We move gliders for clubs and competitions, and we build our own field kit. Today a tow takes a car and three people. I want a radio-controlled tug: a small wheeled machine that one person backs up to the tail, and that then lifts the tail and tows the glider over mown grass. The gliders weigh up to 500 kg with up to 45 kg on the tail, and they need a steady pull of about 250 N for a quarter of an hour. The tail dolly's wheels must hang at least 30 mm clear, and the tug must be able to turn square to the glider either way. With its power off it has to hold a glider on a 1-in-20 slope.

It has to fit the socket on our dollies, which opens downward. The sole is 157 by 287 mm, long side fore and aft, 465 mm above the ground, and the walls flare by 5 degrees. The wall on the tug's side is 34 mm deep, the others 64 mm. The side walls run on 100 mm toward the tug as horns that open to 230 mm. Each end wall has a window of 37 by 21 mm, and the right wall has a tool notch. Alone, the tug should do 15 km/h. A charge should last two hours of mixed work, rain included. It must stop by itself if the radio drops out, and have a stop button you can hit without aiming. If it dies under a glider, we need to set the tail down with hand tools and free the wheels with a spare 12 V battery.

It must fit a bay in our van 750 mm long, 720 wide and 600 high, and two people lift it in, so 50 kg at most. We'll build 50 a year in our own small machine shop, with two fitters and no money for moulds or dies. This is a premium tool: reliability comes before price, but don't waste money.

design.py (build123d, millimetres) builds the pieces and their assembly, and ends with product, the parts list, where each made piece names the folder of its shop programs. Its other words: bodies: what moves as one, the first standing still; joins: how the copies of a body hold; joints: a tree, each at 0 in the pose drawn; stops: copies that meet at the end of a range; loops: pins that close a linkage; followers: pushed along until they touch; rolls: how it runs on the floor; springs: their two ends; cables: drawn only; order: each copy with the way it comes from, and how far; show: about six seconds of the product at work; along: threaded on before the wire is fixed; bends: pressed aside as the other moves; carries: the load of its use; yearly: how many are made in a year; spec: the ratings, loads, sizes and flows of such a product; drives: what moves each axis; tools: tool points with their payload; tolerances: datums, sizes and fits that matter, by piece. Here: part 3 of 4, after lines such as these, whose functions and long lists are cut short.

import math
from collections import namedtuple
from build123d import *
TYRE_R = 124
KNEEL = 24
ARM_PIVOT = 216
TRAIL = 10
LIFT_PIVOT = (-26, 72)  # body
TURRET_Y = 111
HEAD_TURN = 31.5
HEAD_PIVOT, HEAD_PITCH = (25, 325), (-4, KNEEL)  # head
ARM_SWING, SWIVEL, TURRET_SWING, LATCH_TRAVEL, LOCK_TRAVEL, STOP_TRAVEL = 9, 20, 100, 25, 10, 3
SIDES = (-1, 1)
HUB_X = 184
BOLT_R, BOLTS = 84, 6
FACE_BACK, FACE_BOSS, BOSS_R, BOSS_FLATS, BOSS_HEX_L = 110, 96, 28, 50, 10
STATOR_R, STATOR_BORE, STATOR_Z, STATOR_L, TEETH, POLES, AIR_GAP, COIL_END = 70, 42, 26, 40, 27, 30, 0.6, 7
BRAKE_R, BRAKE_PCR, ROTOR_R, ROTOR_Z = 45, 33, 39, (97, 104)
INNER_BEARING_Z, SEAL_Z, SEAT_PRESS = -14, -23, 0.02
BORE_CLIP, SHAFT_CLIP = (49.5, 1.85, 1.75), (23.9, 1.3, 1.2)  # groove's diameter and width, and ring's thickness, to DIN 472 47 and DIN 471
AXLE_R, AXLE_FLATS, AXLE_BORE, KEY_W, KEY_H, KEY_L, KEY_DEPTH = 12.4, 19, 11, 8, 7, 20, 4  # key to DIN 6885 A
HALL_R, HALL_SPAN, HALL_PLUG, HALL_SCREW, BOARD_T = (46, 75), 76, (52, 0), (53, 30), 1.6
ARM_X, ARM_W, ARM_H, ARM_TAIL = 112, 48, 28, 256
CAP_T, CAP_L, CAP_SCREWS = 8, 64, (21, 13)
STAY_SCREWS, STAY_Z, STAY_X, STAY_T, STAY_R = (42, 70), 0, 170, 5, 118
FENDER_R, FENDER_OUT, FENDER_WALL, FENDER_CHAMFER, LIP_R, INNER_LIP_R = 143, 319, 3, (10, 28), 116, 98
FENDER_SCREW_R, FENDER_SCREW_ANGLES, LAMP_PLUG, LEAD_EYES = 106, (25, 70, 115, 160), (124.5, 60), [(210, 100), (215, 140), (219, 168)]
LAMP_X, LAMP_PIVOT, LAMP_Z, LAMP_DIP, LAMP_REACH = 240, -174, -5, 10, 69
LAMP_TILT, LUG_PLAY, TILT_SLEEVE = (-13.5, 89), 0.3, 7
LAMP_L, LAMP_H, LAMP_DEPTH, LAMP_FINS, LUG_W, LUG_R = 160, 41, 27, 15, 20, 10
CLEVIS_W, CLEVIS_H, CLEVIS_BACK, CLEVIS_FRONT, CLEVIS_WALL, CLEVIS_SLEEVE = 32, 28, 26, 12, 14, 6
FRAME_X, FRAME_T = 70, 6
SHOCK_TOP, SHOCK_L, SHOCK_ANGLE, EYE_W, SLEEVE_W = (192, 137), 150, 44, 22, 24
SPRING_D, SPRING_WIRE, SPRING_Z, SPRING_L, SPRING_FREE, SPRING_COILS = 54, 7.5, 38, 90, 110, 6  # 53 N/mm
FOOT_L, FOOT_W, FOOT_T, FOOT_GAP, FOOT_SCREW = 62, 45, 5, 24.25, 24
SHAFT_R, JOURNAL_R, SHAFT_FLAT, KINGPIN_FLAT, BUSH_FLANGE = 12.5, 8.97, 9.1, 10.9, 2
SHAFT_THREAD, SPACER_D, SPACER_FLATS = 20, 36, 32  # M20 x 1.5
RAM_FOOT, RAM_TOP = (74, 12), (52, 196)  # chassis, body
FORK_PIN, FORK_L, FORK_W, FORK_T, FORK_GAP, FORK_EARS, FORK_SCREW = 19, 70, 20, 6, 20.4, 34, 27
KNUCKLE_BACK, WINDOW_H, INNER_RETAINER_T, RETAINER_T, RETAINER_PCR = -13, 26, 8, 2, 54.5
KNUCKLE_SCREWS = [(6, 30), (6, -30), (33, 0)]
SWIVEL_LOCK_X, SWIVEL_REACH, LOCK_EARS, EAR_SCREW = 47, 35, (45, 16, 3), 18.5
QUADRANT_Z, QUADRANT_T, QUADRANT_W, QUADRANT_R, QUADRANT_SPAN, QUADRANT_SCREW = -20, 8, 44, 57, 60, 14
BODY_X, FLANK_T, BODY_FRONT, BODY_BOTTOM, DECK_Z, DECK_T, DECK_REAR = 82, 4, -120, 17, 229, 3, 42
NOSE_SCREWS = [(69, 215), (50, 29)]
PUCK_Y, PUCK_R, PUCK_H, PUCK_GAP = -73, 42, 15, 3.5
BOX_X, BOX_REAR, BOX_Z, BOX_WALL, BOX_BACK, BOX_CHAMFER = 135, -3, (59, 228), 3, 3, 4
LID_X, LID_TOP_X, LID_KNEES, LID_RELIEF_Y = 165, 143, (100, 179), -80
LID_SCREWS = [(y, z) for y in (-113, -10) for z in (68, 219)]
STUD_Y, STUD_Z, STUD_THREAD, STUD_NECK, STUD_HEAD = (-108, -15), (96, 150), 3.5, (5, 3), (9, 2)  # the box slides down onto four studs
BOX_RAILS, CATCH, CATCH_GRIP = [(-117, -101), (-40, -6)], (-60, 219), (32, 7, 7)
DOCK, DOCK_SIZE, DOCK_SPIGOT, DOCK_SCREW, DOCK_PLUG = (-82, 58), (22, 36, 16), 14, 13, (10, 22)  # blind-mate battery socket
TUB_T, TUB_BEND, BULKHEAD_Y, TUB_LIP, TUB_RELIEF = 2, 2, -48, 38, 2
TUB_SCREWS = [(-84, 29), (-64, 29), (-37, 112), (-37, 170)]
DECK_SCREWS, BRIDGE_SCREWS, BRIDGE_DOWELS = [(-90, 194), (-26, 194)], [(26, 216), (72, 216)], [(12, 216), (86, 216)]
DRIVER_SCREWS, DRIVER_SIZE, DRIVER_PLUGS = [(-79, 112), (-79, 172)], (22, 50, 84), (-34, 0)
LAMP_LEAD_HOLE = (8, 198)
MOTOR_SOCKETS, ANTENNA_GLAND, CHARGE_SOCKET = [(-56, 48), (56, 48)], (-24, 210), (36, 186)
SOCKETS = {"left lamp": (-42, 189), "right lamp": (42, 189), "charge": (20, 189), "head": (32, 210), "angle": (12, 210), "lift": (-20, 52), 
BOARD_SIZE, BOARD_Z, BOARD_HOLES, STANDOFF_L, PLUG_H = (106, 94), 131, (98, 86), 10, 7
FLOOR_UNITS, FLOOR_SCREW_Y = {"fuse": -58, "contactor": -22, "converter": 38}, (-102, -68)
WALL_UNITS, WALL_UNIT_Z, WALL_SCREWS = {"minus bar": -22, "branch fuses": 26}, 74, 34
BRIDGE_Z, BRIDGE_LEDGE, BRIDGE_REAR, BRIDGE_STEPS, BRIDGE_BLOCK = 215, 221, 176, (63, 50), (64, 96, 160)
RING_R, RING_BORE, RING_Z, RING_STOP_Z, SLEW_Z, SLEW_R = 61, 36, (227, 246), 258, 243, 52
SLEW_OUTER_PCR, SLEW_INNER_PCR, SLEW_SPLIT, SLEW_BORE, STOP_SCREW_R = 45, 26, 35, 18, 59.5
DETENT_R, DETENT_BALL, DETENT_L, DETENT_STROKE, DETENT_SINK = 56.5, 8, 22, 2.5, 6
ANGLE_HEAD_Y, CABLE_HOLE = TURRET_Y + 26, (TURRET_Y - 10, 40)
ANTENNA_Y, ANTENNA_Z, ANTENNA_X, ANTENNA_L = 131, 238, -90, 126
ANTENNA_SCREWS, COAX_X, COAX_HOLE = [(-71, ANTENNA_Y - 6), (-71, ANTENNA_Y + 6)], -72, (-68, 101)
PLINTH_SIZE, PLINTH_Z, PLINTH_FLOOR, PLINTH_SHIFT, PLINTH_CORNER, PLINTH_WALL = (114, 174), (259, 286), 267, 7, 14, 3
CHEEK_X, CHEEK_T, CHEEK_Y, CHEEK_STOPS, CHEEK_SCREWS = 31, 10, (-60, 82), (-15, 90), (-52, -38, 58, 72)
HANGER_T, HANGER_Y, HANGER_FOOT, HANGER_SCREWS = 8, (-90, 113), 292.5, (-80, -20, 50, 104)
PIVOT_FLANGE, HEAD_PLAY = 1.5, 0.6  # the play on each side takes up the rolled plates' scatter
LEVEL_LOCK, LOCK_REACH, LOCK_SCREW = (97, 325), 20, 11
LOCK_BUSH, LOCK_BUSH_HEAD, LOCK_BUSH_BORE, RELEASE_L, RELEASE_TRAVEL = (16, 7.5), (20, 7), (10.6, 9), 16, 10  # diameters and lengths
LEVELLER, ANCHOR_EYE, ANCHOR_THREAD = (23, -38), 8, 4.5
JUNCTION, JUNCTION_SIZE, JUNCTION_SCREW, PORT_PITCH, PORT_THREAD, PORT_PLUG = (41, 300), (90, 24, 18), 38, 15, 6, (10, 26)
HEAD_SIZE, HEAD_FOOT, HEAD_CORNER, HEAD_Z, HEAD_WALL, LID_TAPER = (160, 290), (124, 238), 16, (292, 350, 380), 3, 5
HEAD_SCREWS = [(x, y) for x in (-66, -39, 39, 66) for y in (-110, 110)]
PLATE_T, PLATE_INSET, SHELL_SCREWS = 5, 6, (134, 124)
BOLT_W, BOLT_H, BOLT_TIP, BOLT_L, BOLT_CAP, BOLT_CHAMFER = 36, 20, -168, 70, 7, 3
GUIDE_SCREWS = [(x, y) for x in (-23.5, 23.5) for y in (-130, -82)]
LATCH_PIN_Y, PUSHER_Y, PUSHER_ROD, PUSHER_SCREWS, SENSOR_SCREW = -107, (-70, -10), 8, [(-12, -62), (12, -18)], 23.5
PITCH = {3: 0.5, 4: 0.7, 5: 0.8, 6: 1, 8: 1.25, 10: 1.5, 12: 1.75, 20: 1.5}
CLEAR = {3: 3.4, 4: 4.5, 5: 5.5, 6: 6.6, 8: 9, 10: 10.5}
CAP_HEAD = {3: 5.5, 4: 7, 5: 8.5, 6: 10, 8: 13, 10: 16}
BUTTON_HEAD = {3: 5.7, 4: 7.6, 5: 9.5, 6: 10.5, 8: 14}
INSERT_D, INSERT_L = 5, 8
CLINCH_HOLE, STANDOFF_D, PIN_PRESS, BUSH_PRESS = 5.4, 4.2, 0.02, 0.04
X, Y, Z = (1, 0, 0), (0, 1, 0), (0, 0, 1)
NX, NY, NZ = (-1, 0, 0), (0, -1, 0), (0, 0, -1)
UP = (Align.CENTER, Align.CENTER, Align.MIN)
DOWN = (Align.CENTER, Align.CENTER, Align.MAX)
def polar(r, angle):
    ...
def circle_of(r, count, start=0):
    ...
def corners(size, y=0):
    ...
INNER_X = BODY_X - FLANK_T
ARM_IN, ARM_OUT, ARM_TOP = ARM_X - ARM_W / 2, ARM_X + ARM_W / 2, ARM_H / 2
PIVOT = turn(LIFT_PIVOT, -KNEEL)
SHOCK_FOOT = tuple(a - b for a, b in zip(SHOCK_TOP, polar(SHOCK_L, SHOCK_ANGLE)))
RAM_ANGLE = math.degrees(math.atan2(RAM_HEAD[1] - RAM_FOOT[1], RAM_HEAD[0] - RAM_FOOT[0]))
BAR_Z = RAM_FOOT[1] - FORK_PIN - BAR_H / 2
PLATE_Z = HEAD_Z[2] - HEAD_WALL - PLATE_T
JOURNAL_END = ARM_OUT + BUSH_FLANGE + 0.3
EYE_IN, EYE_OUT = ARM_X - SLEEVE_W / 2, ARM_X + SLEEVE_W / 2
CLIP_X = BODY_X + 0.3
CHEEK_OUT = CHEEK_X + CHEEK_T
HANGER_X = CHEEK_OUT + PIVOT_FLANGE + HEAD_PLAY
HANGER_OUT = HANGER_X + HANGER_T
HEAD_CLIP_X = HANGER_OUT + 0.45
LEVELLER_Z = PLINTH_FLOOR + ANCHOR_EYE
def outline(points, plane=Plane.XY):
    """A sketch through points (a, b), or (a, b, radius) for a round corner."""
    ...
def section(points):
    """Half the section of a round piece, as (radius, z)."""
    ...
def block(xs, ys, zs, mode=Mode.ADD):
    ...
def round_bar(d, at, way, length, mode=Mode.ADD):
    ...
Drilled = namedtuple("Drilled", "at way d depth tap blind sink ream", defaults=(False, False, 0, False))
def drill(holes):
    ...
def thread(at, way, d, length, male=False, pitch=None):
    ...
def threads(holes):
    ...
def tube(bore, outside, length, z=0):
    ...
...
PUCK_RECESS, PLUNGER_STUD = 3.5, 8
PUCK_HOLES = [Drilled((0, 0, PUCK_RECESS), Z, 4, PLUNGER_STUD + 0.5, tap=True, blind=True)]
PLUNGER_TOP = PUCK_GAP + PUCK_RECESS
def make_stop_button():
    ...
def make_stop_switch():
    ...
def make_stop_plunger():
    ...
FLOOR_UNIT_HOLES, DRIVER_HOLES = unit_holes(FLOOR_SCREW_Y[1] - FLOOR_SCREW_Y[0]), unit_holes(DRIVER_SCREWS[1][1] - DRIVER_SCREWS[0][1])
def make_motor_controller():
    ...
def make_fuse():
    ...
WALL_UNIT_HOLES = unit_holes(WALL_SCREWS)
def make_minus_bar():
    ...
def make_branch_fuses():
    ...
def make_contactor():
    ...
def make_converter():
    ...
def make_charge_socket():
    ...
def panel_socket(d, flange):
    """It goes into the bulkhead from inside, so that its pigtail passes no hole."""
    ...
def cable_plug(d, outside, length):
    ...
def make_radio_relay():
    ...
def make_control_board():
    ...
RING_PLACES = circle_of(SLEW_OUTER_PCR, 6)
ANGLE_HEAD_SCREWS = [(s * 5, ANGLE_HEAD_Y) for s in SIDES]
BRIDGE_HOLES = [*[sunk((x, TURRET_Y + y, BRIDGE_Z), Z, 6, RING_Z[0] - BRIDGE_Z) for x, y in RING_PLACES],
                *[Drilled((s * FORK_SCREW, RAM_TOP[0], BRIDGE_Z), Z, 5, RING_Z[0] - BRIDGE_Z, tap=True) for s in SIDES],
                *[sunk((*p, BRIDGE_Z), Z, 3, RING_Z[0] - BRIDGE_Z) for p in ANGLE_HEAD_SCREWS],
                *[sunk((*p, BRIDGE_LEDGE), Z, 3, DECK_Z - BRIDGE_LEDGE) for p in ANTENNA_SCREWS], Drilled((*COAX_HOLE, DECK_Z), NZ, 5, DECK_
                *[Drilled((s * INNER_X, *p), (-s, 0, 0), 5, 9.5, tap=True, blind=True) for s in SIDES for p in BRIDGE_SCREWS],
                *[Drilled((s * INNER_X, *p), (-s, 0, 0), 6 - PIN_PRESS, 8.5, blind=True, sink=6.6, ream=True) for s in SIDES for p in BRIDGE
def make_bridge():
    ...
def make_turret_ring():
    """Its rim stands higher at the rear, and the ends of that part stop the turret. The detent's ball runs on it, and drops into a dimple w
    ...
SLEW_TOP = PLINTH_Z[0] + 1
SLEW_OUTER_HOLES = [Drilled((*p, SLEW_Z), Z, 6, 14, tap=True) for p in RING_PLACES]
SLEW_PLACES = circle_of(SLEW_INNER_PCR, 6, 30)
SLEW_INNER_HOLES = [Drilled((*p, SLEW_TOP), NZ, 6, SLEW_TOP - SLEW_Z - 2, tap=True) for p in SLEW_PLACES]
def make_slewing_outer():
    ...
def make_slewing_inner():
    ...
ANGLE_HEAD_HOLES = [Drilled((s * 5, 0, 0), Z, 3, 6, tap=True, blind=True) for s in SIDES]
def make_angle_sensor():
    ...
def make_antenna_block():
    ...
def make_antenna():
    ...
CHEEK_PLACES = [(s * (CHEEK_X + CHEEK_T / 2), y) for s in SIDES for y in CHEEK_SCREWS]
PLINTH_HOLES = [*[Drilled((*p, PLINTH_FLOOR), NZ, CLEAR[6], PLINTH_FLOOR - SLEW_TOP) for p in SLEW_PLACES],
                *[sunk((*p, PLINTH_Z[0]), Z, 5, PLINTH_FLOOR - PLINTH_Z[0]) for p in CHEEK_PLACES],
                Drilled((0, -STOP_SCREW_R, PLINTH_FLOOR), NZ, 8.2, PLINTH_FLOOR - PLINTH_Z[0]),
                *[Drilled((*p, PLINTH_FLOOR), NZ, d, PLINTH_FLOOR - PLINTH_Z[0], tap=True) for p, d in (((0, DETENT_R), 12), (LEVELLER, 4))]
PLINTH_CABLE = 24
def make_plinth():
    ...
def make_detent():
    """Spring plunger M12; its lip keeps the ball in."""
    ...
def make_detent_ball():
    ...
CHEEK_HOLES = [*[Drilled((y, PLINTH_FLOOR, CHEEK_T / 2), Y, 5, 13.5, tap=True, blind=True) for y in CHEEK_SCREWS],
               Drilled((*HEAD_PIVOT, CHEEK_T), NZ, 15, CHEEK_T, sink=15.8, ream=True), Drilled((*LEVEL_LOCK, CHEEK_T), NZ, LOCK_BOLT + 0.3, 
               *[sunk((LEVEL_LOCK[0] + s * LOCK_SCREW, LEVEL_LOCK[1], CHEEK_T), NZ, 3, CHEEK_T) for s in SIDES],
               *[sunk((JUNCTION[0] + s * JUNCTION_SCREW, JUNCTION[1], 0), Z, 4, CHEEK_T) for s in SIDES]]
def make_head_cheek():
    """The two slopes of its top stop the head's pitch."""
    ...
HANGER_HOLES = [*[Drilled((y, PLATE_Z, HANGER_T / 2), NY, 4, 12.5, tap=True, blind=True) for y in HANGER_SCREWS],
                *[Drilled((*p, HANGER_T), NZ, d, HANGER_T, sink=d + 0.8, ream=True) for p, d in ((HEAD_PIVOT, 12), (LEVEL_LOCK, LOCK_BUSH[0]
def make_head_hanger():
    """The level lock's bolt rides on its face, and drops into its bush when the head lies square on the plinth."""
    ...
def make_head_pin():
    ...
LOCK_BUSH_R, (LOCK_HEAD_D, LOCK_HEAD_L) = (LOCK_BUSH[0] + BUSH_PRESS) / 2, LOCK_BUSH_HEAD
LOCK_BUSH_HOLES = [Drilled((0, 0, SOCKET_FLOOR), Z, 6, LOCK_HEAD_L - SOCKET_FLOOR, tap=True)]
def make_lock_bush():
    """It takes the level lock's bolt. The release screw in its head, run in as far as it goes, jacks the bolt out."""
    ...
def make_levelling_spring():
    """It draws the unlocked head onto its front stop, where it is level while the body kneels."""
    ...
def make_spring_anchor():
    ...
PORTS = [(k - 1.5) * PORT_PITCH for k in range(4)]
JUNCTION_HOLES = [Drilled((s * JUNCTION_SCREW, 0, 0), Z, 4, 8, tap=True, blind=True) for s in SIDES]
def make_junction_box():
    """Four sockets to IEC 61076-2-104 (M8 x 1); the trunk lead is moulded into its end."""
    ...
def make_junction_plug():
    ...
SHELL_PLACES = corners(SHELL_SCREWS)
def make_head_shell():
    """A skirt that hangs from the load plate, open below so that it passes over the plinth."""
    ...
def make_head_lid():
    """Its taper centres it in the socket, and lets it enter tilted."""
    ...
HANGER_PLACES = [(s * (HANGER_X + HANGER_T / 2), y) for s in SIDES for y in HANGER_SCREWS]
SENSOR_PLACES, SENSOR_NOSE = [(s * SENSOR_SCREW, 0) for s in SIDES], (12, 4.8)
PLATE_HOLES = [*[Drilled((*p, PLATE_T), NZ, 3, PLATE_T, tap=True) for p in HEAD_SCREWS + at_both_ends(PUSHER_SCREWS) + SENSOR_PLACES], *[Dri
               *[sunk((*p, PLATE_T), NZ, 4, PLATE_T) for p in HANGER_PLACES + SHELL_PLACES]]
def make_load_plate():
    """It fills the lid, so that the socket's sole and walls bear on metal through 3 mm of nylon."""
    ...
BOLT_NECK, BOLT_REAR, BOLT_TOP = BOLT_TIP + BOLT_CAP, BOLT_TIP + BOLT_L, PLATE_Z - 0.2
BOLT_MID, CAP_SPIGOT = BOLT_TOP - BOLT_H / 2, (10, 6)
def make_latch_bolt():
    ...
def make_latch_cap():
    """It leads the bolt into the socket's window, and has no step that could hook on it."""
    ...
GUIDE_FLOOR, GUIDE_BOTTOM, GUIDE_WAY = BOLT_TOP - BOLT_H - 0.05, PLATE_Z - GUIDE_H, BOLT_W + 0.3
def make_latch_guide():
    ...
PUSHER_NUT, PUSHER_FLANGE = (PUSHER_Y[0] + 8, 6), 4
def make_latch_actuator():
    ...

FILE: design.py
def make_latch_actuator_rod():
    with BuildPart() as part:
        round_bar(PUSHER_ROD, (0, LATCH_PIN_Y - 5, BOLT_MID), Y, PUSHER_NUT[0] - LATCH_PIN_Y + 5)
        round_bar(PUSHER_ROD + 3, (0, PUSHER_NUT[0], BOLT_MID), Y, PUSHER_NUT[1])
        drill([Drilled((0, LATCH_PIN_Y, BOLT_TOP), NZ, 4.2, BOLT_H)])
    return part.part


def make_socket_sensor():
    """It looks up through the lid at the socket's sole."""
    with BuildPart() as part:
        Box(2 * SENSOR_SCREW + 7, 10, 4, align=DOWN)
        Box(24, 14, 9, align=DOWN)
        Cylinder(SENSOR_NOSE[0] / 2, SENSOR_NOSE[1], align=UP)
        drill([Drilled((*p, 0), NZ, CLEAR[3], 4) for p in SENSOR_PLACES])
    return part.part


# ---------------------------------------------------------------- standard parts
def screw(d, length, head, socket_z):
    with BuildPart() as part:
        tip = 0.12 * min(d, 5)
        revolve(section([(0, -length), (d / 2 - tip, -length), (d / 2, tip - length), *head, (0, head[-1][1])]), Axis.Z)
        with BuildSketch(Plane.XY.offset(socket_z)):
            RegularPolygon(0.31 * d, 6, major_radius=False)
        extrude(amount=d, mode=Mode.SUBTRACT)
    return part.part


def cap_screw(d, length):
    r = CAP_HEAD[d] / 2
    return screw(d, length, [(d / 2, 0), (r, 0), (r, 0.9 * d), (r - 0.08 * d, d)], 0.45 * d)


def button_screw(d, length):
    r, k = BUTTON_HEAD[d] / 2, 0.55 * d
    return screw(d, length, [(d / 2, 0), (r, 0), (r, 0.15 * k), (0.9 * r, 0.4 * k), (0.68 * r, 0.78 * k), (0.39 * d, k)], 0.3 * k)


def sunk_screw(d, length):
    return screw(d, length, [(d / 2, -0.62 * d), (1.12 * d, 0)], -0.42 * d)


def dowel(d, length):
    return turned([(0, 0), (0.4 * d, 0), (d / 2, d / 10), (d / 2, length - d / 10), (0.4 * d, length), (0, length)])


def flanged_bush(bore, outside, length, flange, t):
    """The flange stands on z = 0, the sleeve points down."""
    r = (outside + BUSH_PRESS) / 2
    return turned([(bore / 2, -length), (r, -length), (r, 0), (flange / 2, 0), (flange / 2, t), (bore / 2, t)])


def e_clip(groove, t):
    with BuildPart() as part:
        with BuildSketch():
            Circle(groove)
            Circle(groove / 2, mode=Mode.SUBTRACT)
            add(outline([(0, -0.44 * groove), (groove, -0.44 * groove), (groove, 0.44 * groove), (0, 0.44 * groove)]), mode=Mode.SUBTRACT)
        extrude(amount=t)
    return part.part


def circlip(bore, outside, t):
    with BuildPart() as part:
        add(tube(bore, outside, t))
        block((0, outside), (-2, 2), (0, t), Mode.SUBTRACT)
    return part.part


def nylon_nut(d, flats, t, height):
    with BuildPart() as part:
        add(lock_nut(d, flats, t))
        add(turned([(d / 2, t), (0.47 * flats, t), (0.4 * flats, height), (d / 2, height)]))
    return part.part


def lock_nut(d, flats, t):
    with BuildPart() as part:
        with BuildSketch():
            RegularPolygon(flats / 2, 6, major_radius=False)
            Circle(d / 2, mode=Mode.SUBTRACT)
        extrude(amount=t)
    return part.part


def gland(d, flats, height, bore):
    with BuildPart() as part:
        r = flats / 2
        revolve(section([(bore / 2, -8), (d / 2, -8), (d / 2, 0), (r - 1.5, 0), (r - 1.5, 5.5), (r + 0.8, 5.5), (r + 0.8, height - 5), (r - 1.5, height), (bore / 2, height)]), Axis.Z)
        add(lock_nut(bore, flats, 3.5))
    return part.part


def grommet(hole, bore, wall):
    r = hole / 2
    return turned([(bore / 2, -1.5), (r - 0.5, -1.5), (r + 0.6, 0), (r, 0), (r, wall), (r + 1.5, wall), (r + 1.5, wall + 1.5), (bore / 2, wall + 1.5)])


def clevis_pin():
    """8 x 38, with a groove for DIN 6799 6."""
    z = FORK_EARS + 0.3
    return turned([(0, -3), (6, -3), (6, 0), (3.99, 0), (3.99, z), (3, z), (3, z + 0.75), (3.99, z + 0.75), (3.99, 37.2), (3.3, 38), (0, 38)])


def shaft_seal():
    return turned([(20, 0), (20, 7), (18, 7), (18, 2), (14, 2), (14, 6), (12.5, 6), (12.5, 4), (13, 0)])


# ---------------------------------------------------------------- places
CHASSIS = Pos(0, 0, TYRE_R)
BODY = CHASSIS * Rot(-KNEEL, 0, 0)
TURRET = BODY * Pos(0, TURRET_Y, 0)
HEAD = TURRET * Rot(0, 0, HEAD_TURN)


def facing(at, way):
    return Plane(at, z_dir=way).location


def outward(s, x, y=0, z=0):
    """On side s, x from the middle, with its own z pointing out and its own y up."""
    return Plane((s * x, y, z), x_dir=(0, s, 0), z_dir=(s, 0, 0)).location


def sideways(s, x, thickness):
    """For a flat piece that is the same on both sides, and begins x from the middle."""
    return Plane.YZ.offset(x if s > 0 else -x - thickness).location


FLIP = Rot(180, 0, 0)
HUBS = [CHASSIS * outward(s, HUB_X) for s in SIDES]
HALLS = [hub * Pos(0, 0, STATOR_Z - COIL_END) * FLIP * Rot(0, 0, -90) for hub in HUBS]
ARMS = [CHASSIS * Pos(s * ARM_X, 0, 0) for s in SIDES]
FEET = [arm * Pos(0, SHOCK_FOOT[0], ARM_TOP) * Rot(0, 0, 90 - 90 * s) for s, arm in zip(SIDES, ARMS)]
SHOCKS = [arm * Pos(0, *SHOCK_FOOT) * Rot(SHOCK_ANGLE - 90, 0, 0) for arm in ARMS]
CLEVISES = [BODY * Pos(s * LAMP_X, LAMP_PIVOT, LAMP_Z) for s in SIDES]
LAMP_PLUGS = [BODY * outward(s, STAY_X + STAY_T, *polar(*LAMP_PLUG)) for s in SIDES]
LAMPS = [place * Rot(LAMP_DIP, 0, 0) for place in CLEVISES]
SHAFT = CHASSIS * outward(1, 0, ARM_PIVOT)
TAIL = CHASSIS * outward(1, 0, ARM_PIVOT + TRAIL)
RAM = CHASSIS * Pos(0, *RAM_FOOT) * Rot(RAM_ANGLE - 90, 0, 0)
FORKS = [CHASSIS * Pos(0, RAM_FOOT[0], RAM_FOOT[1] - FORK_PIN), BODY * Pos(0, RAM_TOP[0], BRIDGE_Z) * FLIP]
FORK_PINS = [fork * outward(1, -FORK_EARS / 2, 0, FORK_PIN) for fork in FORKS]
BOARD = BODY * Plane((0, BULKHEAD_Y - STANDOFF_L, BOARD_Z), x_dir=X, z_dir=NY).location
STOP = BODY * Pos(0, PUCK_Y, DECK_Z)
ENDS = [HEAD, HEAD * Rot(0, 0, 180)]
LATCH_IN = (0, LATCH_TRAVEL)
SLIDES = [end * Pos(0, shift, 0) for end, shift in zip(ENDS, LATCH_IN)]
LOCKS = [SHAFT * Plane(SWIVEL_GUIDE.at, x_dir=Z, z_dir=NY).location, HEAD * outward(1, CHEEK_X, *LEVEL_LOCK)]
RELEASE = HEAD * outward(1, HANGER_OUT, *LEVEL_LOCK)
DETENT = HEAD * Pos(0, DETENT_R, PLINTH_Z[0])
DETENT_GAP = PLINTH_Z[0] - RING_STOP_Z
LEVELLING = HEAD * Pos(*LEVELLER, LEVELLER_Z)
JUNCTION_BOX = HEAD * outward(1, -CHEEK_X, *JUNCTION)
CHARGE = BODY * outward(1, BODY_X, *CHARGE_SOCKET)
UNITS = {name: BODY * Pos(x, sum(FLOOR_SCREW_Y) / 2, BODY_BOTTOM + TUB_T) for name, x in FLOOR_UNITS.items()}
WALL = {name: BODY * Plane((x, BULKHEAD_Y - TUB_T, WALL_UNIT_Z), x_dir=Z, z_dir=NY).location for name, x in WALL_UNITS.items()}
DRIVERS = [BODY * outward(-s, -INNER_X, DRIVER_SCREWS[0][0], (DRIVER_SCREWS[0][1] + DRIVER_SCREWS[1][1]) / 2) for s in SIDES]


def on_flanks(x, places):
    return [BODY * outward(s, x, *p) for s in SIDES for p in places]


def on_bulkhead(places, inside=False):
    return [BODY * facing((x, BULKHEAD_Y - TUB_T * inside, z), NY if inside else Y) for x, z in places]


def on_nose(y, places):
    return [BODY * facing((s * x, y, z), NY) for x, z in places for s in SIDES]


def copies(shape, places):
    return [place * shape for place in places]


def at(frames, *offsets):
    return [frame * offset for frame in frames for offset in offsets]


def lifted(places, z, flip=False):
    return [Pos(*p, z) * (FLIP if flip else Pos()) for p in places]


if __name__ == "__main__":
    assembly = Compound(children=[
        *copies(make_frame_plate(), [CHASSIS * sideways(s, FRAME_X, FRAME_T) for s in SIDES]),  # Frame plate
        CHASSIS * Pos(0, RAM_FOOT[0], BAR_Z) * make_cross_bar(),  # Cross bar-1
        *copies(button_screw(6, 20), [CHASSIS * outward(s, SHAFT_STEP, *p) for s in SIDES for p in BAR_ENDS]),  # Cross bar screw
        SHAFT * make_rear_shaft(),  # Rear shaft-1
        CHASSIS * outward(1, 0, *SHOCK_TOP) * make_shock_rod(),  # Shock rod-1
        *copies(make_arm_spacer(), [CHASSIS * outward(s, SHAFT_STEP, ARM_PIVOT) for s in SIDES]),  # Arm spacer
        *copies(make_bullet_nut(), [CHASSIS * outward(s, JOURNAL_END, ARM_PIVOT) for s in SIDES]),  # Bullet nut
        *copies(make_shock_spacer(), [CHASSIS * outward(s, SHAFT_STEP, *SHOCK_TOP) for s in SIDES]),  # Shock spacer
        *copies(tube(10.05, 14, SLEEVE_W), [CHASSIS * outward(s, EYE_IN, *p) for p in (SHOCK_TOP, SHOCK_FOOT) for s in SIDES]),  # Eye sleeve

        *copies(make_dome_nut(), [CHASSIS * outward(s, EYE_OUT, *SHOCK_TOP) for s in SIDES]),  # Dome nut
        *copies(flanged_bush(12.03, 15, 6.5, 18, PIVOT_FLANGE), [frame * outward(s, x, *p) for frame, x, p in ((CHASSIS, SHAFT_STEP, PIVOT), (HEAD, CHEEK_OUT, HEAD_PIVOT)) for s in SIDES]),  # Pivot bush
        *copies(flanged_bush(8.04, 12, 10, 16, BUSH_FLANGE), [SHAFT * facing((0, s * KINGPIN_FLAT, 0), (0, s, 0)) for s in SIDES]),  # Kingpin bush
        *copies(make_actuator_clevis(), FORKS),  # Actuator clevis
        *copies(cap_screw(5, 16), at(FORKS, *[Pos(s * FORK_SCREW, 0, FORK_T) for s in SIDES])),  # Clevis screw
        *copies(clevis_pin(), FORK_PINS),  # Clevis pin
        *copies(e_clip(6, 0.7), at(FORK_PINS, Pos(0, 0, FORK_EARS + 0.32))),  # Clevis clip
        RAM * make_actuator(),  # Lift actuator-1
        RAM * make_actuator_rod(),  # Lift actuator rod-1
        *copies(make_damper(), SHOCKS),  # Damper
        *copies(make_damper_rod(), SHOCKS),  # Damper rod
        *copies(make_bump_rubber(), SHOCKS),  # Bump rubber
        *copies(make_spring_seat(), at(SHOCKS, Pos(0, 0, SPRING_Z), Pos(0, 0, SPRING_Z + SPRING_L) * FLIP)),  # Spring seat
        *copies(make_coil_spring(), at(SHOCKS, Pos(0, 0, SPRING_Z))),  # Coil spring
        LOCKS[0] * make_swivel_solenoid(),  # Swivel solenoid-1
        LOCKS[0] * lock_bolt(SWIVEL_REACH),  # Swivel bolt-1
        *copies(cap_screw(3, 10), at(LOCKS[:1], *lifted([(s * EAR_SCREW, 0) for s in SIDES], -LOCK_EARS[2], True))),  # Swivel lock screw

        TAIL * make_knuckle(),  # Knuckle-1
        TAIL * facing((-TRAIL, -KINGPIN_L / 2, 0), Y) * dowel(8, KINGPIN_L),  # Kingpin-1
        *copies(tube(2 * SEAT_IN, 86, SEAT_W), [TAIL * Pos(0, 0, z) for z in (-SEAT_W, 0)]),  # Tail bearing inner ring
        *copies(tube(86.4, 2 * SEAT_OUT, SEAT_W), [TAIL * Pos(0, 0, z) for z in (-SEAT_W, 0)]),  # Tail bearing outer ring
        TAIL * Pos(0, 0, SEAT_W) * make_inner_retainer(),  # Inner retainer-1
        *copies(sunk_screw(4, 16), at([TAIL], *lifted(KNUCKLE_SCREWS, SEAT_W + INNER_RETAINER_T))),  # Knuckle screw
        CHASSIS * Pos(0, ARM_PIVOT, QUADRANT_Z - QUADRANT_T / 2) * make_swivel_quadrant(),  # Swivel quadrant-1
        *copies(sunk_screw(4, 20), at([TAIL], *lifted(QUADRANT_PLACES, SEAT_W, True))),  # Quadrant screw
        TAIL * make_tail_rim(),  # Tail rim-1
        TAIL * Pos(0, 0, SEAT_W) * make_outer_retainer(),  # Outer retainer-1
        *copies(button_screw(3, 8), at([TAIL], *lifted(circle_of(RETAINER_PCR, 6), SEAT_W + RETAINER_T))),  # Retainer screw
        TAIL * make_tail_tyre(),  # Tail tyre-1

        *copies(make_arm(), ARMS),  # Arm
        *copies(flanged_bush(18.03, 22, 16, 26, BUSH_FLANGE), at(ARMS, *[outward(s, ARM_W / 2, ARM_PIVOT) for s in SIDES])),  # Arm bush
        *copies(make_axle_cap(), at(ARMS, Pos(0, 0, -AXLE_FLATS / 2 - CAP_T))),  # Axle cap
        *copies(cap_screw(8, 25), at(ARMS, *lifted(CAP_PLACES, -AXLE_FLATS / 2 - CAP_T, True))),  # Axle cap screw
        *copies(make_shock_foot(), FEET),  # Shock foot
        *copies(button_screw(6, 16), at(FEET, *[Pos(0, s * FOOT_SCREW, FOOT_T) for s in SIDES])),  # Foot screw
        *copies(cap_screw(10, FOOT_W), at(FEET, outward(1, FOOT_W / 2, 0, FOOT_EYE))),  # Eye bolt
        *copies(make_stay_block(), [CHASSIS * Pos(s * (ARM_OUT + BLOCK_W / 2), 0, STAY_Z) for s in SIDES]),  # Stay block
        *copies(make_fender_stay(), [CHASSIS * sideways(s, STAY_X, STAY_T) for s in SIDES]),  # Fender stay
        *copies(button_screw(6, 55), [CHASSIS * outward(s, STAY_X + STAY_T, y, STAY_Z) for s in SIDES for y in STAY_SCREWS]),  # Stay screw
        BODY * make_fender_left(),  # Fender left-1
        BODY * make_fender_right(),  # Fender right-1
        *copies(button_screw(4, 8), on_flanks(STAY_X + STAY_T + FENDER_WALL, [polar(FENDER_SCREW_R, a) for a in FENDER_SCREW_ANGLES])),  # Fender screw with thread lock
        *copies(make_lamp_plug(), at(LAMP_PLUGS, FLIP)),  # Lamp plug
        *copies(lock_nut(8, 10, 3), at(LAMP_PLUGS, Pos(0, 0, FENDER_WALL))),  # Lamp plug nut
        *copies(make_lamp_clevis(), CLEVISES),  # Lamp clevis
        *copies(tube(8.4, 11, CLEVIS_SLEEVE), at(CLEVISES, facing((0, CLEVIS_BACK, 0), Y))),  # Lamp clevis sleeve
        *copies(tube(8.4, 16, 1.6), at(CLEVISES, facing((0, CLEVIS_BACK + CLEVIS_SLEEVE, 0), Y))),  # Lamp clevis washer
        *copies(button_screw(8, 20), at(CLEVISES, facing((0, CLEVIS_BACK + CLEVIS_SLEEVE + 1.6, 0), Y))),  # Lamp clevis screw
        *copies(make_lamp(), LAMPS),  # Lamp
        *copies(make_lamp_reflector(), LAMPS),  # Lamp reflector
        *copies(make_lamp_lens(), LAMPS),  # Lamp lens
        *copies(button_screw(6, 40), at(CLEVISES, outward(-1, EAR_X))),  # Tilt screw
        *copies(tube(6.4, 10, TILT_SLEEVE), at(CLEVISES, outward(1, LUG_W / 2))),  # Tilt sleeve
        *copies(nylon_nut(6, 10, 5.2, 7), at(CLEVISES, outward(1, LUG_W / 2 + TILT_SLEEVE))),  # Tilt nut

        *copies(make_wheel_axle(), HUBS),  # Wheel axle
        *copies(tube(8.2, AXLE_BORE + 0.8, 10, AXLE_START), HUBS),  # Axle grommet
        *copies(make_key(), HUBS),  # Key
        *copies(make_stator_carrier(), HUBS),  # Stator carrier
        *copies(make_stator(), HUBS),  # Stator
        *copies(make_winding(), HUBS),  # Stator winding
        *copies(make_hall_board(), HALLS),  # Hall board
        *copies(button_screw(3, 6), at(HALLS, *lifted(HALL_PLACES, BOARD_T))),  # Hall board screw with thread lock
        *copies(make_brake(), HUBS),  # Parking brake
        *copies(cap_screw(4, 40), at(HUBS, *lifted(circle_of(BRAKE_PCR, 3, 30), CARRIER_Z[0], True))),  # Brake screw
        *copies(tube(25, 32, 12), at(HUBS, Pos(0, 0, INNER_BEARING_Z))),  # Cover bearing inner ring
        *copies(tube(32.4, 47, 12), at(HUBS, Pos(0, 0, INNER_BEARING_Z))),  # Cover bearing outer ring
        *copies(circlip(41, BORE_CLIP[0], BORE_CLIP[2]), at(HUBS, Pos(0, 0, COLLAR_Z))),  # Cover circlip
        *copies(circlip(SHAFT_CLIP[0], 30, SHAFT_CLIP[2]), at(HUBS, Pos(0, 0, INNER_BEARING_Z - SHAFT_CLIP[2]))),  # Axle circlip
        *copies(tube(17, 24.4, 12), at(HUBS, Pos(0, 0, FACE_BOSS))),  # Face bearing inner ring
        *copies(tube(24.8, 40, 12), at(HUBS, Pos(0, 0, FACE_BOSS))),  # Face bearing outer ring
        *copies(tube(17.3, 22, 1), at(HUBS, Pos(0, 0, FACE_BOSS - 1))),  # Wave washer
        *copies(make_wheel_face(), HUBS),  # Wheel face
        *copies(make_brake_rotor(), HUBS),  # Brake rotor
        *copies(make_hub_barrel(), HUBS),  # Hub barrel
        *copies(make_magnet_ring(), HUBS),  # Magnet ring
        *copies(make_tyre(), HUBS),  # Tyre
        *copies(make_hub_cover(), HUBS),  # Hub cover
        *copies(shaft_seal(), at(HUBS, Pos(0, 0, SEAL_Z))),  # Shaft seal
        *copies(cap_screw(5, 120), at(HUBS, *lifted(circle_of(BOLT_R, BOLTS), 0, True))),  # Hub bolt

        BODY * sideways(-1, INNER_X, FLANK_T) * make_flank_left(),  # Flank left-1
        BODY * sideways(1, INNER_X, FLANK_T) * make_flank_right(),  # Flank right-1
        BODY * make_tub(),  # Tub-1
        *copies(turned([(2, -0.9), (2.7, -0.9), (2.7, 0), (3.95, 0), (3.95, 2), (2, 2)]), at(on_flanks(INNER_X - TUB_T, TUB_SCREWS) + on_nose(BODY_FRONT + TUB_T, NOSE_SCREWS[1:]), FLIP)),  # Clinch nut
        *copies(sunk_screw(4, 10), on_flanks(BODY_X, TUB_SCREWS + DECK_SCREWS + DRIVER_SCREWS)),  # Flank screw
        *copies(sunk_screw(5, 12), on_flanks(BODY_X, BRIDGE_SCREWS)),  # Bridge screw
        *copies(dowel(6, 12), on_flanks(BODY_X - 12, BRIDGE_DOWELS)),  # Bridge dowel
        *copies(make_battery_socket(), on_flanks(BODY_X, [DOCK])),  # Battery socket
        *copies(button_screw(3, 10), at(on_flanks(INNER_X, DOCK_SCREWS), FLIP)),  # Battery socket screw with thread lock
        *copies(make_box_stud(), on_flanks(BODY_X, STUDS)),  # Box stud with thread lock
        *copies(grommet(12, 7, FLANK_T), on_flanks(INNER_X, [LAMP_LEAD_HOLE])),  # Lamp grommet
        BODY * outward(1, 0, *LIFT_PIVOT) * make_pivot_pin(),  # Pivot pin-1
        *copies(e_clip(10, 1.2), on_flanks(CLIP_X + 0.05, [LIFT_PIVOT]) + [HEAD * outward(s, HEAD_CLIP_X + 0.05, *HEAD_PIVOT) for s in SIDES]),  # Pivot clip
        BODY * make_deck(),  # Deck-1
        *copies(tube(4, INSERT_D, INSERT_L, -INSERT_L), on_flanks(INNER_X, DECK_SCREWS) + on_nose(BODY_FRONT, NOSE_SCREWS[:1]) + on_flanks(BOX_X, LID_SCREWS) + at(on_flanks(BODY_X, [CATCH]), FLIP) + at([HEAD], *lifted(SHELL_PLACES, PLATE_Z))),  # Insert
        BODY * make_nose(),  # Nose-1
        *copies(cap_screw(4, 12), on_nose(BODY_FRONT - 4, NOSE_SCREWS) + on_flanks(BOX_X + 4, LID_SCREWS)),  # Cover screw with thread lock
        BODY * make_side_box_left(),  # Side box left-1
        BODY * make_side_box_right(),  # Side box right-1
        *copies(make_box_catch(), at(on_flanks(INNER_X - 1.5, [CATCH]), FLIP)),  # Box catch
        *copies(make_battery_plug(), [BODY * Pos(s * DOCK_MID, DOCK[0], 0) for s in SIDES]),  # Battery plug
        *copies(make_gauge(), [BODY * gauge_plane(s).location for s in SIDES]),  # Charge gauge
        BODY * make_box_lid_left(),  # Box lid left-1
        BODY * make_box_lid_right(),  # Box lid right-1
        *copies(make_battery_pad(), on_flanks(LID_X - BOX_WALL - PAD_T, [(BOX_MID, PAD_Z)])),  # Battery pad
        *copies(make_battery(), [BODY * Pos(0, BOX_MID, 0) * Rot(0, 0, 90 - 90 * s) for s in SIDES]),  # Battery
        *copies(make_motor_controller(), DRIVERS),  # Motor controller
        UNITS["fuse"] * make_fuse(),  # Fuse-1
        UNITS["contactor"] * make_contactor(),  # Contactor-1
        UNITS["converter"] * make_converter(),  # Converter-1
        *copies(button_screw(4, 8), at([BODY], *lifted(FLOOR_HOLES, BODY_BOTTOM, True))),  # Floor screw with thread lock
        WALL["minus bar"] * make_minus_bar(),  # Minus bar-1
        WALL["branch fuses"] * make_branch_fuses(),  # Branch fuses-1
        *copies(button_screw(4, 8), on_bulkhead(WALL_PLACES)),  # Bulkhead screw with thread lock
        *copies(tube(3, STANDOFF_D, STANDOFF_L), at(on_bulkhead(BOARD_PLACES), FLIP)),  # Standoff
        BOARD * make_control_board(),  # Control board-1
        BOARD * Pos(0, 0, BOARD_T) * make_radio_relay(),  # Radio relay-1
        *copies(button_screw(3, 8), at([BOARD], *lifted(corners(BOARD_HOLES), BOARD_T))),  # Board screw
        *copies(panel_socket(16, 20), on_bulkhead(MOTOR_SOCKETS)),  # Motor socket
        *copies(cable_plug(16, 20, 34), on_bulkhead(MOTOR_SOCKETS)),  # Motor plug
        *copies(panel_socket(12, 15), on_bulkhead(SOCKETS.values())),  # Small socket
        *copies(cable_plug(12, 15, 30), on_bulkhead(SOCKETS.values())),  # Small plug
        *copies(lock_nut(12, 15, 4), on_bulkhead(SOCKETS.values())),  # Socket nut M12
        *copies(gland(12, 15, 22, 6.2), on_bulkhead([ANTENNA_GLAND])),  # Antenna gland
        *copies(lock_nut(12, 15, 4), on_bulkhead([ANTENNA_GLAND], True)),  # Lock nut M12
        CHARGE * make_charge_socket(),  # Charge socket-1
        *copies(lock_nut(16, 19, 4), [*on_bulkhead(MOTOR_SOCKETS), CHARGE * Pos(0, 0, -FLANK_T) * FLIP]),  # Lock nut M16
        STOP * make_stop_switch(),  # Stop switch-1
        STOP * Pos(0, 0, -DECK_T) * FLIP * lock_nut(22, 25, 4),  # Stop switch nut-1
        STOP * make_stop_plunger(),  # Stop switch plunger-1
        STOP * Pos(0, 0, PUCK_GAP) * make_stop_button(),  # Stop button-1

        BODY * make_bridge(),  # Bridge-1
        TURRET * make_turret_ring(),  # Turret ring-1
        *copies(sunk_screw(6, 40), at([TURRET], *lifted(RING_PLACES, BRIDGE_Z, True))),  # Turret screw
        TURRET * make_slewing_outer(),  # Slewing outer ring-1
        HEAD * make_slewing_inner(),  # Slewing inner ring-1
        HEAD * tube(42, 60, 4, SLEW_Z - 2),  # Angle magnet-1
        BODY * Pos(0, ANGLE_HEAD_Y, RING_Z[0]) * make_angle_sensor(),  # Angle sensor-1
        *copies(sunk_screw(3, 16), at([BODY], *lifted(ANGLE_HEAD_SCREWS, BRIDGE_Z, True))),  # Angle sensor screw
        BODY * make_antenna_block(),  # Antenna block-1
        *copies(tube(3, 4, 4, -4), at([BODY], *lifted(ANTENNA_SCREWS, DECK_Z, True))),  # Antenna insert
        *copies(sunk_screw(3, 12), at([BODY], *lifted(ANTENNA_SCREWS, BRIDGE_LEDGE, True))),  # Antenna screw
        BODY * facing((ANTENNA_X, ANTENNA_Y, ANTENNA_Z), NX) * make_antenna(),  # Antenna-1
        HEAD * make_plinth(),  # Plinth-1
        HEAD * Pos(0, 0, SLEW_TOP) * grommet(PLINTH_CABLE, 19, PLINTH_FLOOR - SLEW_TOP),  # Plinth grommet-1
        *copies(cap_screw(6, 20), at([HEAD], *lifted(SLEW_PLACES, PLINTH_FLOOR))),  # Plinth screw
        HEAD * Pos(0, -STOP_SCREW_R, PLINTH_Z[0]) * FLIP * cap_screw(8, 20),  # Stop screw-1
        HEAD * Pos(0, -STOP_SCREW_R, PLINTH_FLOOR) * nylon_nut(8, 13, 6.8, 9.2),  # Stop screw nut-1
        DETENT * make_detent(),  # Detent-1
        DETENT * Pos(0, 0, -DETENT_GAP) * make_detent_ball(),  # Detent ball-1
        *copies(make_head_cheek(), [HEAD * sideways(s, CHEEK_X, CHEEK_T) for s in SIDES]),  # Head cheek
        *copies(sunk_screw(5, 20), at([HEAD], *lifted(CHEEK_PLACES, PLINTH_Z[0], True))),  # Cheek screw
        LOCKS[1] * make_lock(),  # Locking solenoid-1
        LOCKS[1] * lock_bolt(LOCK_REACH),  # Solenoid bolt-1
        *copies(sunk_screw(3, 16), at(LOCKS[1:], *[Pos(s * LOCK_SCREW, 0, CHEEK_T) for s in SIDES])),  # Level lock screw
        JUNCTION_BOX * make_junction_box(),  # Junction box-1
        *copies(sunk_screw(4, 16), at([JUNCTION_BOX], *lifted([(s * JUNCTION_SCREW, 0) for s in SIDES], -CHEEK_T, True))),  # Junction box screw with thread lock
        *copies(make_junction_plug(), at([JUNCTION_BOX], *lifted([(x, 0) for x in PORTS], JUNCTION_SIZE[2]))),  # Junction plug
        *copies(make_head_hanger(), [HEAD * sideways(s, HANGER_X, HANGER_T) for s in SIDES]),  # Head hanger
        *copies(sunk_screw(4, 16), at([HEAD], *lifted(HANGER_PLACES, PLATE_Z + PLATE_T))),  # Hanger screw
        RELEASE * make_lock_bush(),  # Lock bush-1
        RELEASE * Pos(0, 0, LOCK_HEAD_L + RELEASE_TRAVEL) * cap_screw(6, RELEASE_L),  # Release screw with locking patch-1
        HEAD * outward(1, 0, *HEAD_PIVOT) * make_head_pin(),  # Head pin-1
        *copies(make_spring_anchor(), [HEAD * Pos(*LEVELLER, PLINTH_FLOOR), HEAD * Pos(*LEVELLER, PLATE_Z) * FLIP]),  # Spring anchor
        LEVELLING * make_levelling_spring(),  # Levelling spring-1
        HEAD * make_head_shell(),  # Head shell-1
        *copies(sunk_screw(4, 12), at([HEAD], *lifted(SHELL_PLACES, PLATE_Z + PLATE_T))),  # Shell screw with thread lock
        HEAD * Pos(0, 0, PLATE_Z) * make_load_plate(),  # Load plate-1
        *copies(make_latch_guide(), ENDS),  # Latch guide
        *copies(cap_screw(4, 30), at(ENDS, *lifted(GUIDE_SCREWS, GUIDE_BOTTOM, True))),  # Guide screw
        *copies(make_latch_bolt(), SLIDES),  # Latch bolt
        *copies(make_latch_cap(), SLIDES),  # Latch cap
        *copies(dowel(4, 16), at(SLIDES, Pos(0, LATCH_PIN_Y, BOLT_MID - 8))),  # Latch pin
        *copies(make_latch_actuator(), ENDS),  # Latch actuator
        *copies(make_latch_actuator_rod(), SLIDES),  # Latch actuator rod
        HEAD * Pos(0, 0, PLATE_Z) * make_socket_sensor(),  # Socket sensor-1
        *copies(button_screw(3, 8), at(ENDS, *lifted(PUSHER_SCREWS, PLATE_Z - PUSHER_FLANGE, True)) + at([HEAD], *lifted(SENSOR_PLACES, PLATE_Z - 4, True))),  # Plate screw with thread lock
        HEAD * make_head_lid(),  # Head lid-1
        *copies(sunk_screw(3, 8), at([HEAD], *lifted(HEAD_SCREWS, HEAD_Z[2]))),  # Lid screw
    ])


# ---------------------------------------------------------------- product
def point(frame, p=(0, 0, 0)):
    return [round(v, 3) for v in (frame * Pos(*p)).position]


def heading(frame, way):
    return [round(v, 6) for v in (frame * Pos(*way)).position - frame.position]


def each(name, first, last=None):
    return [f"{name}-{k}" for k in (range(1, first + 1) if last is None else range(first, last + 1))]


def of_side(k, *names):
    """The copies on the left (0) or right (1); (name, n) if each side has n."""
    pairs = [name if isinstance(name, tuple) else (name, 1) for name in names]
    return [copy for name, n in pairs for copy in each(name, k * n + 1, k * n + n)]


def made(name, material, finish, **more):
    return {name: {"folder": name.lower().replace(" ", "_"), "material": material, "finish": finish, **more}}


def bought(name, what, finish=None, material=None, grams=None, **more):
    given = {"finish": finish, "material": material, "grams": grams}
    return {name: {"bought": what, **{k: v for k, v in given.items() if v}, **more}}


ALU, SHEET, STEEL, PA12 = "aluminium 6061-T6", "aluminium 5052-H32", "mild steel S235", "PA12"
ALLOY = "alloy steel 42CrMo4"  # bought quenched and tempered
LIGHT, DARK, BLACK, RIM = "#b4b4b6 paint", "#4c4c4e anodised", "#343436 anodised", "#909092 anodised"
HAND, LATCHES = ("left", "right"), ("front latch", "rear latch")
LOCK_UNITS = {"swivel lock": ["Swivel solenoid-1", "Swivel bolt-1"], "level lock": ["Locking solenoid-1", "Solenoid bolt-1"]}
RELEASE_TURN, DETENT_RANGE = -360 * RELEASE_TRAVEL / PITCH[6], [DETENT_GAP - DETENT_STROKE, DETENT_GAP]
TAIL_BEARING_NAME, LAMP_NAME = "ball bearing 6816-2RS, 80 x 100 x 10", "LED lamp bar 160 mm, 12 V 18 W"
STATOR_NAME = "frameless BLDC motor 156 x 40, outer rotor, 27 slots, 30 poles, 48 V 500 W, 19 N m, for Hall sensors"
BRAKE_NAME = "two-stage spring-applied brake 90 mm, 5 + 15 N m, coils 12 V 5 W and 6 W, with floating rotor"
LOCK_NAME = "locking solenoid 30 x 38, 12 V 6 W at full duty, coned 10 mm bolt sprung out, stroke 10, with position switch"
SWIVEL_LOCK_NAME = "flanged locking solenoid 30 x 38, 12 V 6 W at full duty, long coned 10 mm bolt sprung out, stroke 10"
DETENT_NAME = "spring plunger M12 x 22 with 8 mm acetal ball and locking patch, 30 to 55 N, stroke 2.5"
PUSHER_NAME = "micro linear actuator 12 V 3 W, 42 N, 13 mm/s, stroke 25, back-driven by 22 N, with servo input and end switches"
RAM_NAME = "linear actuator 12 V 48 W, 2000 N, 4 mm/s, stroke 38, self-locking lead screw, hand drive, limit switches and potentiometer"
DAMPER_NAME, STOP_NAME, SLEW_NAME = "oil damper with bump rubber, 150 between eyes", "emergency stop switch 22 mm, latching, 2 NC, 24 V 5 A", "sealed preloaded wire-race slewing ring bearing 36 x 104 x 17, 450 N m"

PIECES = {
    **made("Frame plate", ALU, DARK),
    **made("Cross bar", ALU, "aluminium", threads=threads(BAR_HOLES)),
    **made("Rear shaft", ALLOY, "zinc steel", threads=[thread((0, 0, s * z), (0, 0, -s), d, length, True) for s in SIDES for z, d, length in ((SHAFT_END, 12, 14), (THREAD_SPAN[1], SHAFT_THREAD, THREAD_SPAN[1] - THREAD_SPAN[0]))] + threads(EAR_HOLES)),
    **made("Shock rod", ALLOY, "zinc steel", threads=[thread((0, 0, s * ROD_END), (0, 0, -s), 10, 15, True) for s in SIDES]),
    **made("Pivot pin", "stainless steel 303", "stainless steel"),
    **made("Arm spacer", ALU, DARK, threads=threads(SPACER_HOLES)),
    **made("Shock spacer", ALU, DARK),
    **made("Bullet nut", ALU, DARK, threads=threads(BULLET_HOLES)),
    **made("Dome nut", ALU, DARK, threads=threads(DOME_HOLES)),
    **made("Actuator clevis", ALU, "aluminium"),
    **made("Coil spring", "spring steel", "#b9b9bb paint"),
    **made("Knuckle", ALU, "aluminium", threads=threads(KNUCKLE_HOLES)),

    **made("Inner retainer", ALU, "aluminium"),
    **made("Outer retainer", SHEET, "aluminium"),
    **made("Tail rim", ALU, RIM, threads=threads(TAIL_HOLES)),
    **made("Arm", ALU, "#10308c anodised", threads=threads(ARM_HOLES)),
    **made("Axle cap", ALLOY, "zinc steel"),
    **made("Shock foot", ALU, "#a01c1c anodised", threads=threads(FOOT_HOLES)),
    **made("Stay block", ALU, BLACK),
    **made("Fender stay", SHEET, BLACK, threads=threads(STAY_HOLES)),
    **made("Fender left", PA12, "#48484a paint"),
    **made("Fender right", PA12, "#48484a paint"),
    **made("Lamp clevis", ALU, RIM, threads=threads(CLEVIS_HOLES)),
    **made("Wheel axle", ALLOY, "zinc steel"),
    **made("Stator carrier", ALU, "aluminium"),
    **made("Hall board", "FR4", "green plastic"),
    **made("Wheel face", ALU, RIM, threads=threads(FACE_HOLES)),
    **made("Hub barrel", ALU, "aluminium"),
    **made("Hub cover", ALU, DARK),
    **made("Flank left", ALU, LIGHT, threads=threads(flank_holes(-1))),
    **made("Flank right", ALU, LIGHT, threads=threads(flank_holes(1))),
    **made("Tub", SHEET, "aluminium"),
    **made("Deck", PA12, LIGHT),
    **made("Nose", PA12, LIGHT),
    **made("Side box left", PA12, LIGHT),
    **made("Side box right", PA12, LIGHT),
    **made("Box lid left", PA12, LIGHT),
    **made("Box lid right", PA12, LIGHT),
    **made("Battery pad", "foam", "black foam"),
    **made("Control board", "FR4", "green plastic"),
    **made("Stop button", "acetal (POM)", "#d0702e plastic", threads=threads(PUCK_HOLES)),
    **made("Bridge", ALU, LIGHT, threads=threads(BRIDGE_HOLES)),
    **made("Turret ring", ALU, LIGHT),
    **made("Antenna block", PA12, "#4c4c4e paint"),
    **made("Plinth", ALU, LIGHT, threads=threads(PLINTH_HOLES)),
    **made("Head cheek", ALU, "aluminium", threads=threads(CHEEK_HOLES)),
    **made("Head shell", PA12, LIGHT),
    **made("Head lid", PA12, "#c8c8ca paint"),
    **made("Load plate", ALU, "aluminium", threads=threads(PLATE_HOLES)),
    **made("Latch bolt", ALU, DARK),
    **made("Latch guide", "acetal (POM)", "black plastic"),
    **made("Latch cap", PA12, "#4c4c4e paint"),
    **made("Head hanger", ALU, "aluminium", threads=threads(HANGER_HOLES)),
    **made("Head pin", "stainless steel 303", "stainless steel"),
    **made("Lock bush", "stainless steel 303", "stainless steel", threads=threads(LOCK_BUSH_HOLES)),
    **made("Levelling spring", "stainless steel 304", "stainless steel"),
    **made("Swivel quadrant", ALU, "aluminium", threads=threads(QUADRANT_HOLES)),

    **bought("Tyre", "semi-pneumatic tyre 248 x 118 for a 184 rim", "#3a3a3c rubber", "rubber NR", 1350),
    **bought("Tail tyre", "semi-pneumatic tyre 248 x 44 for a 188 rim", "#444446 rubber", "rubber NR", 560),
    **bought("Stator", STATOR_NAME, "grey steel", "electrical steel M270-35A", 1800),
    **bought("Stator winding", STATOR_NAME, "copper", "copper", 740, threads=threads(WINDING_HOLES)),
    **bought("Magnet ring", STATOR_NAME, "nickel", STEEL, 1160),
    **bought("Parking brake", BRAKE_NAME, "blackened steel", STEEL, 1050, threads=threads(BRAKE_HOLES)),
    **bought("Brake rotor", BRAKE_NAME, "grey steel", ALU, 45),
    **bought("Cover circlip", "circlip DIN 472 47 x 1.75", "blackened steel", "spring steel", flexible=True),
    **bought("Axle circlip", "circlip DIN 471 25 x 1.2", "blackened steel", "spring steel", flexible=True),
    **bought("Key", "parallel key DIN 6885 A 8 x 7 x 20", "steel", "steel C45"),
    **bought("Cover bearing inner ring", "BEARING 6005"),
    **bought("Cover bearing outer ring", "BEARING 6005"),
    **bought("Face bearing inner ring", "BEARING 6203"),
    **bought("Face bearing outer ring", "BEARING 6203"),
    **bought("Tail bearing inner ring", TAIL_BEARING_NAME, "steel", "bearing steel 100Cr6", 55),
    **bought("Tail bearing outer ring", TAIL_BEARING_NAME, "steel", "bearing steel 100Cr6", 95),
    **bought("Wave washer", "wave spring washer 17.3 x 22 for bearing preload", "steel", "spring steel"),
    **bought("Shaft seal", "radial shaft seal 25 x 40 x 7", "black rubber", "rubber NBR", 9),
    **bought("Arm bush", "flanged sintered bronze bush 18 x 22 x 18", "bronze", "sintered bronze"),
    **bought("Pivot bush", "flanged sintered bronze bush 12 x 15 x 8", "bronze", "sintered bronze"),
    **bought("Kingpin bush", "flanged sintered bronze bush 8 x 12 x 12", "bronze", "sintered bronze"),
    **bought("Eye sleeve", "damper eye sleeve 10 x 14 x 24", "stainless steel", "stainless steel 303"),
    **bought("Damper", DAMPER_NAME, "#b8801e paint", ALU, 170, threads=[thread((0, 0, SPRING_Z + SPRING_L - 8), Z, 32, 14, True, 1)]),
    **bought("Damper rod", DAMPER_NAME, "#a01c1c paint", "steel C45", 110, threads=[thread((0, 0, SPRING_Z - 8), Z, 32, 16, True, 1)]),
    **bought("Bump rubber", DAMPER_NAME, "black rubber", "rubber EPDM", 5),
    **bought("Spring seat", "preload collar M32 x 1 for the damper", DARK, ALU, threads=[thread((0, 0, -4), Z, 32, 8, False, 1)]),
    **bought("Lift actuator", RAM_NAME, "aluminium", ALU, 860),
    **bought("Lift actuator rod", RAM_NAME, "stainless steel", "stainless steel 304", 140),
    **bought("Clevis pin", "grooved clevis pin 8 x 38", "zinc steel", "steel C45"),
    **bought("Locking solenoid", LOCK_NAME, "zinc steel", STEEL, 150, threads=threads(LOCK_HOLES)),
    **bought("Solenoid bolt", LOCK_NAME, "stainless steel", "stainless steel 420", 28),
    **bought("Swivel solenoid", SWIVEL_LOCK_NAME, "zinc steel", STEEL, 156),
    **bought("Swivel bolt", SWIVEL_LOCK_NAME, "stainless steel", "stainless steel 420", 37),
    **bought("Detent", DETENT_NAME, "stainless steel", "stainless steel 303", 11, threads=[thread((0, 0, 0), Z, 12, DETENT_L, True)]),
    **bought("Detent ball", DETENT_NAME, "white plastic", "acetal (POM)"),
    **bought("Spring anchor", "eye anchor M4 for a tension spring", "stainless steel", "stainless steel 303", threads=[thread((0, 0, 0), NZ, 4, ANCHOR_THREAD, True)]),
    **bought("Latch actuator", PUSHER_NAME, "black plastic", "PA6-GF30", 28),
    **bought("Latch actuator rod", PUSHER_NAME, "aluminium", ALU, 6),
    **bought("Junction box", "sensor and actuator distribution box, four M8 ports, 12 V 4 A, IP67", "black plastic", "PBT-GF30", 65,
             threads=threads(JUNCTION_HOLES) + [thread((x, 0, JUNCTION_SIZE[2]), NZ, 8, PORT_THREAD + 1, False, 1) for x in PORTS]),
    **bought("Junction plug", "keyed cable plug M8, 3 to 6 poles, IP67", "black plastic", "TPU", 5, threads=[thread((0, 0, 0), NZ, 8, PORT_THREAD, True, 1)]),
    **bought("Box stud with thread lock", "flat-head shoulder screw M4 x 3.5, shoulder 5 x 3", "stainless steel", "stainless steel 303", threads=[thread((0, 0, 0), NZ, 4, STUD_THREAD, True)]),
    **bought("Box catch", "wing screw M4 x 12 with nylon grip and locking patch", "#b4b4b6 plastic", "stainless steel 303", 5, threads=[thread((0, 0, 0), NZ, 4, 12, True)]),
    **bought("Lamp clevis sleeve", "compression limiter 8.4 x 11 x 6", "stainless steel", "stainless steel 303"),
    **bought("Lamp clevis washer", "ISO7089 M8", "stainless steel", "stainless steel 304"),
    **bought("Tilt sleeve", "spacer 6.4 x 10 x 7", "stainless steel", "stainless steel 303"),
    **bought("Lamp", LAMP_NAME, "#2a2a2c paint", "aluminium A380", 250),
    **bought("Lamp reflector", LAMP_NAME, "#a8a8aa plastic", "PC", 20),
    **bought("Lamp lens", LAMP_NAME, "clear", "PC", 10),
    **bought("Lamp plug", "keyed panel plug M8, 2 poles, 4 A, IP67", "black plastic", "PBT-GF30", 6, threads=[thread((0, 0, 0), NZ, 8, 7, True, 1)]),
    **bought("Lamp plug nut", "panel nut M8 x 1", "nickel", "brass C360", threads=[thread((0, 0, 0), Z, 8, 3, False, 1)]),
    **bought("Battery", "sealed lithium battery pack 13S2P of 18650 cells, 48 V 7 Ah, with 30 A fuse, thermistor and BMS protection for parallel use, off until docked", "#24509a plastic", "PVC", 1550),
    **bought("Battery socket", "touch-proof floating blind-mate socket 60 V 40 A with pilot contact and pigtail", "black plastic", "PBT-GF30 V0", 22, threads=threads(DOCK_HOLES)),
    **bought("Battery plug", "touch-proof blind-mate plug 60 V 40 A with pilot contact", "black plastic", "PBT-GF30 V0", 10),
    **bought("Charge gauge", "self-adhesive LED charge gauge 48 V, membrane 49 x 18", "#b4b4b6 plastic", "PET", 2),
    **bought("Motor controller", "BLDC motor controller 48 V 25 A, 45 A in the phases at peak, with Hall inputs, precharge and regenerative braking", "#303032 paint", ALU, 170, threads=threads(DRIVER_HOLES)),
    **bought("Fuse", "MIDI fuse 58 V 40 A in its holder, with stud covers", "black plastic", "PBT-GF30 V0", 35, threads=threads(FLOOR_UNIT_HOLES)),
    **bought("Branch fuses", "holder with two mini blade fuses 58 V 5 A", "black plastic", "PBT-GF30 V0", 20, threads=threads(WALL_UNIT_HOLES)),
    **bought("Minus bar", "insulated bus bar with three studs and cover, 60 A", "black plastic", "PBT-GF30 V0", 30, threads=threads(WALL_UNIT_HOLES)),
    **bought("Contactor", "DC contactor 72 V 50 A with stud boots, coil 12 V 3 W", "black plastic", "PBT-GF30 V0", 110, threads=threads(FLOOR_UNIT_HOLES)),
    **bought("Converter", "DC-DC converter 48 V to 12 V 15 A with enable input", "aluminium", ALU, 130, threads=threads(FLOOR_UNIT_HOLES)),
    **bought("Radio relay", "relay 12 V 5 A for printed boards, one make contact", "black plastic", "PBT-GF30", 8),
    **bought("Charge socket", "keyed panel socket GX16 with cap, 4 poles, 60 V 5 A", "nickel", "zinc", 14, threads=[thread((0, 0, 0), NZ, 16, 10, True, 1.5)]),
    **bought("Stop switch", STOP_NAME, "black plastic", "PA6-GF30", 35, threads=[thread((0, 0, 0), NZ, 22, 14, True, 1)]),
    **bought("Stop switch plunger", STOP_NAME, "nickel", "zinc", 10, threads=[thread((0, 0, PLUNGER_TOP + PLUNGER_STUD), NZ, 4, PLUNGER_STUD, True)]),
    **bought("Stop switch nut", "panel nut M22 x 1", "nickel", "brass C360", threads=[thread((0, 0, 0), Z, 22, 4, False, 1)]),
    **bought("Motor socket", "keyed panel socket M16 with pigtail, 3 x 25 A and 9 signal poles, IP67", "nickel", "PA6-GF30", 16, threads=[thread((0, 0, 12), NZ, 16, 12, True, 1.5)]),
    **bought("Motor plug", "keyed cable plug M16, 3 x 25 A and 9 signal poles, IP67", "black plastic", "PA6-GF30", 16, threads=[thread((0, 0, 5), Z, 16, 7, False, 1.5)]),
    **bought("Small socket", "keyed panel socket M12 with pigtail, 2 to 8 poles, 8 A, IP67", "nickel", "PA6-GF30", 8, threads=[thread((0, 0, 12), NZ, 12, 12, True, 1)]),
    **bought("Small plug", "keyed cable plug M12, 2 to 8 poles, 8 A, IP67", "black plastic", "PA6-GF30", 8, threads=[thread((0, 0, 5), Z, 12, 7, False, 1)]),
    **bought("Socket nut M12", "panel nut M12 x 1", "nickel", "brass C360", threads=[thread((0, 0, 0), Z, 12, 4, False, 1)]),
    **bought("Antenna gland", "cable gland M12 x 1.5, IP68", "black plastic", "PA6", 5, threads=[thread((0, 0, 0), NZ, 12, 8, True, 1.5)]),
    **bought("Lock nut M16", "gland lock nut M16 x 1.5", "black plastic", "PA6", threads=[thread((0, 0, 0), Z, 16, 4, False, 1.5)]),
    **bought("Lock nut M12", "gland lock nut M12 x 1.5", "black plastic", "PA6", threads=[thread((0, 0, 0), Z, 12, 4, False, 1.5)]),
    **bought("Axle grommet", "sealing sleeve 8 x 12 x 10 for the motor cable", "black rubber", "rubber EPDM"),
    **bought("Lamp grommet", "rubber grommet 7 x 12 x 4", "black rubber", "rubber EPDM"),
    **bought("Plinth grommet", "rubber grommet 19 x 24 x 7", "black rubber", "rubber EPDM"),
    **bought("Slewing outer ring", SLEW_NAME, "#1c1c1e paint", ALU, 190, threads=threads(SLEW_OUTER_HOLES)),
    **bought("Slewing inner ring", SLEW_NAME, "#1c1c1e paint", ALU, 150, threads=threads(SLEW_INNER_HOLES)),
    **bought("Angle magnet", "encoder magnet ring 42 x 60 x 4", "grey steel", "stainless steel 430", 25),
    **bought("Angle sensor", "magnetic encoder read head, 3.3 V, analogue", "black plastic", "PBT-GF30", 6, threads=threads(ANGLE_HEAD_HOLES)),
    **bought("Socket sensor", "inductive proximity sensor, 12 V, NPN, range 5 mm on aluminium", "#d8b020 plastic", "PBT-GF30", 8),
    **bought("Antenna", "whip antenna 868 MHz with coaxial lead", "#464648 plastic", "TPU", 18),
}
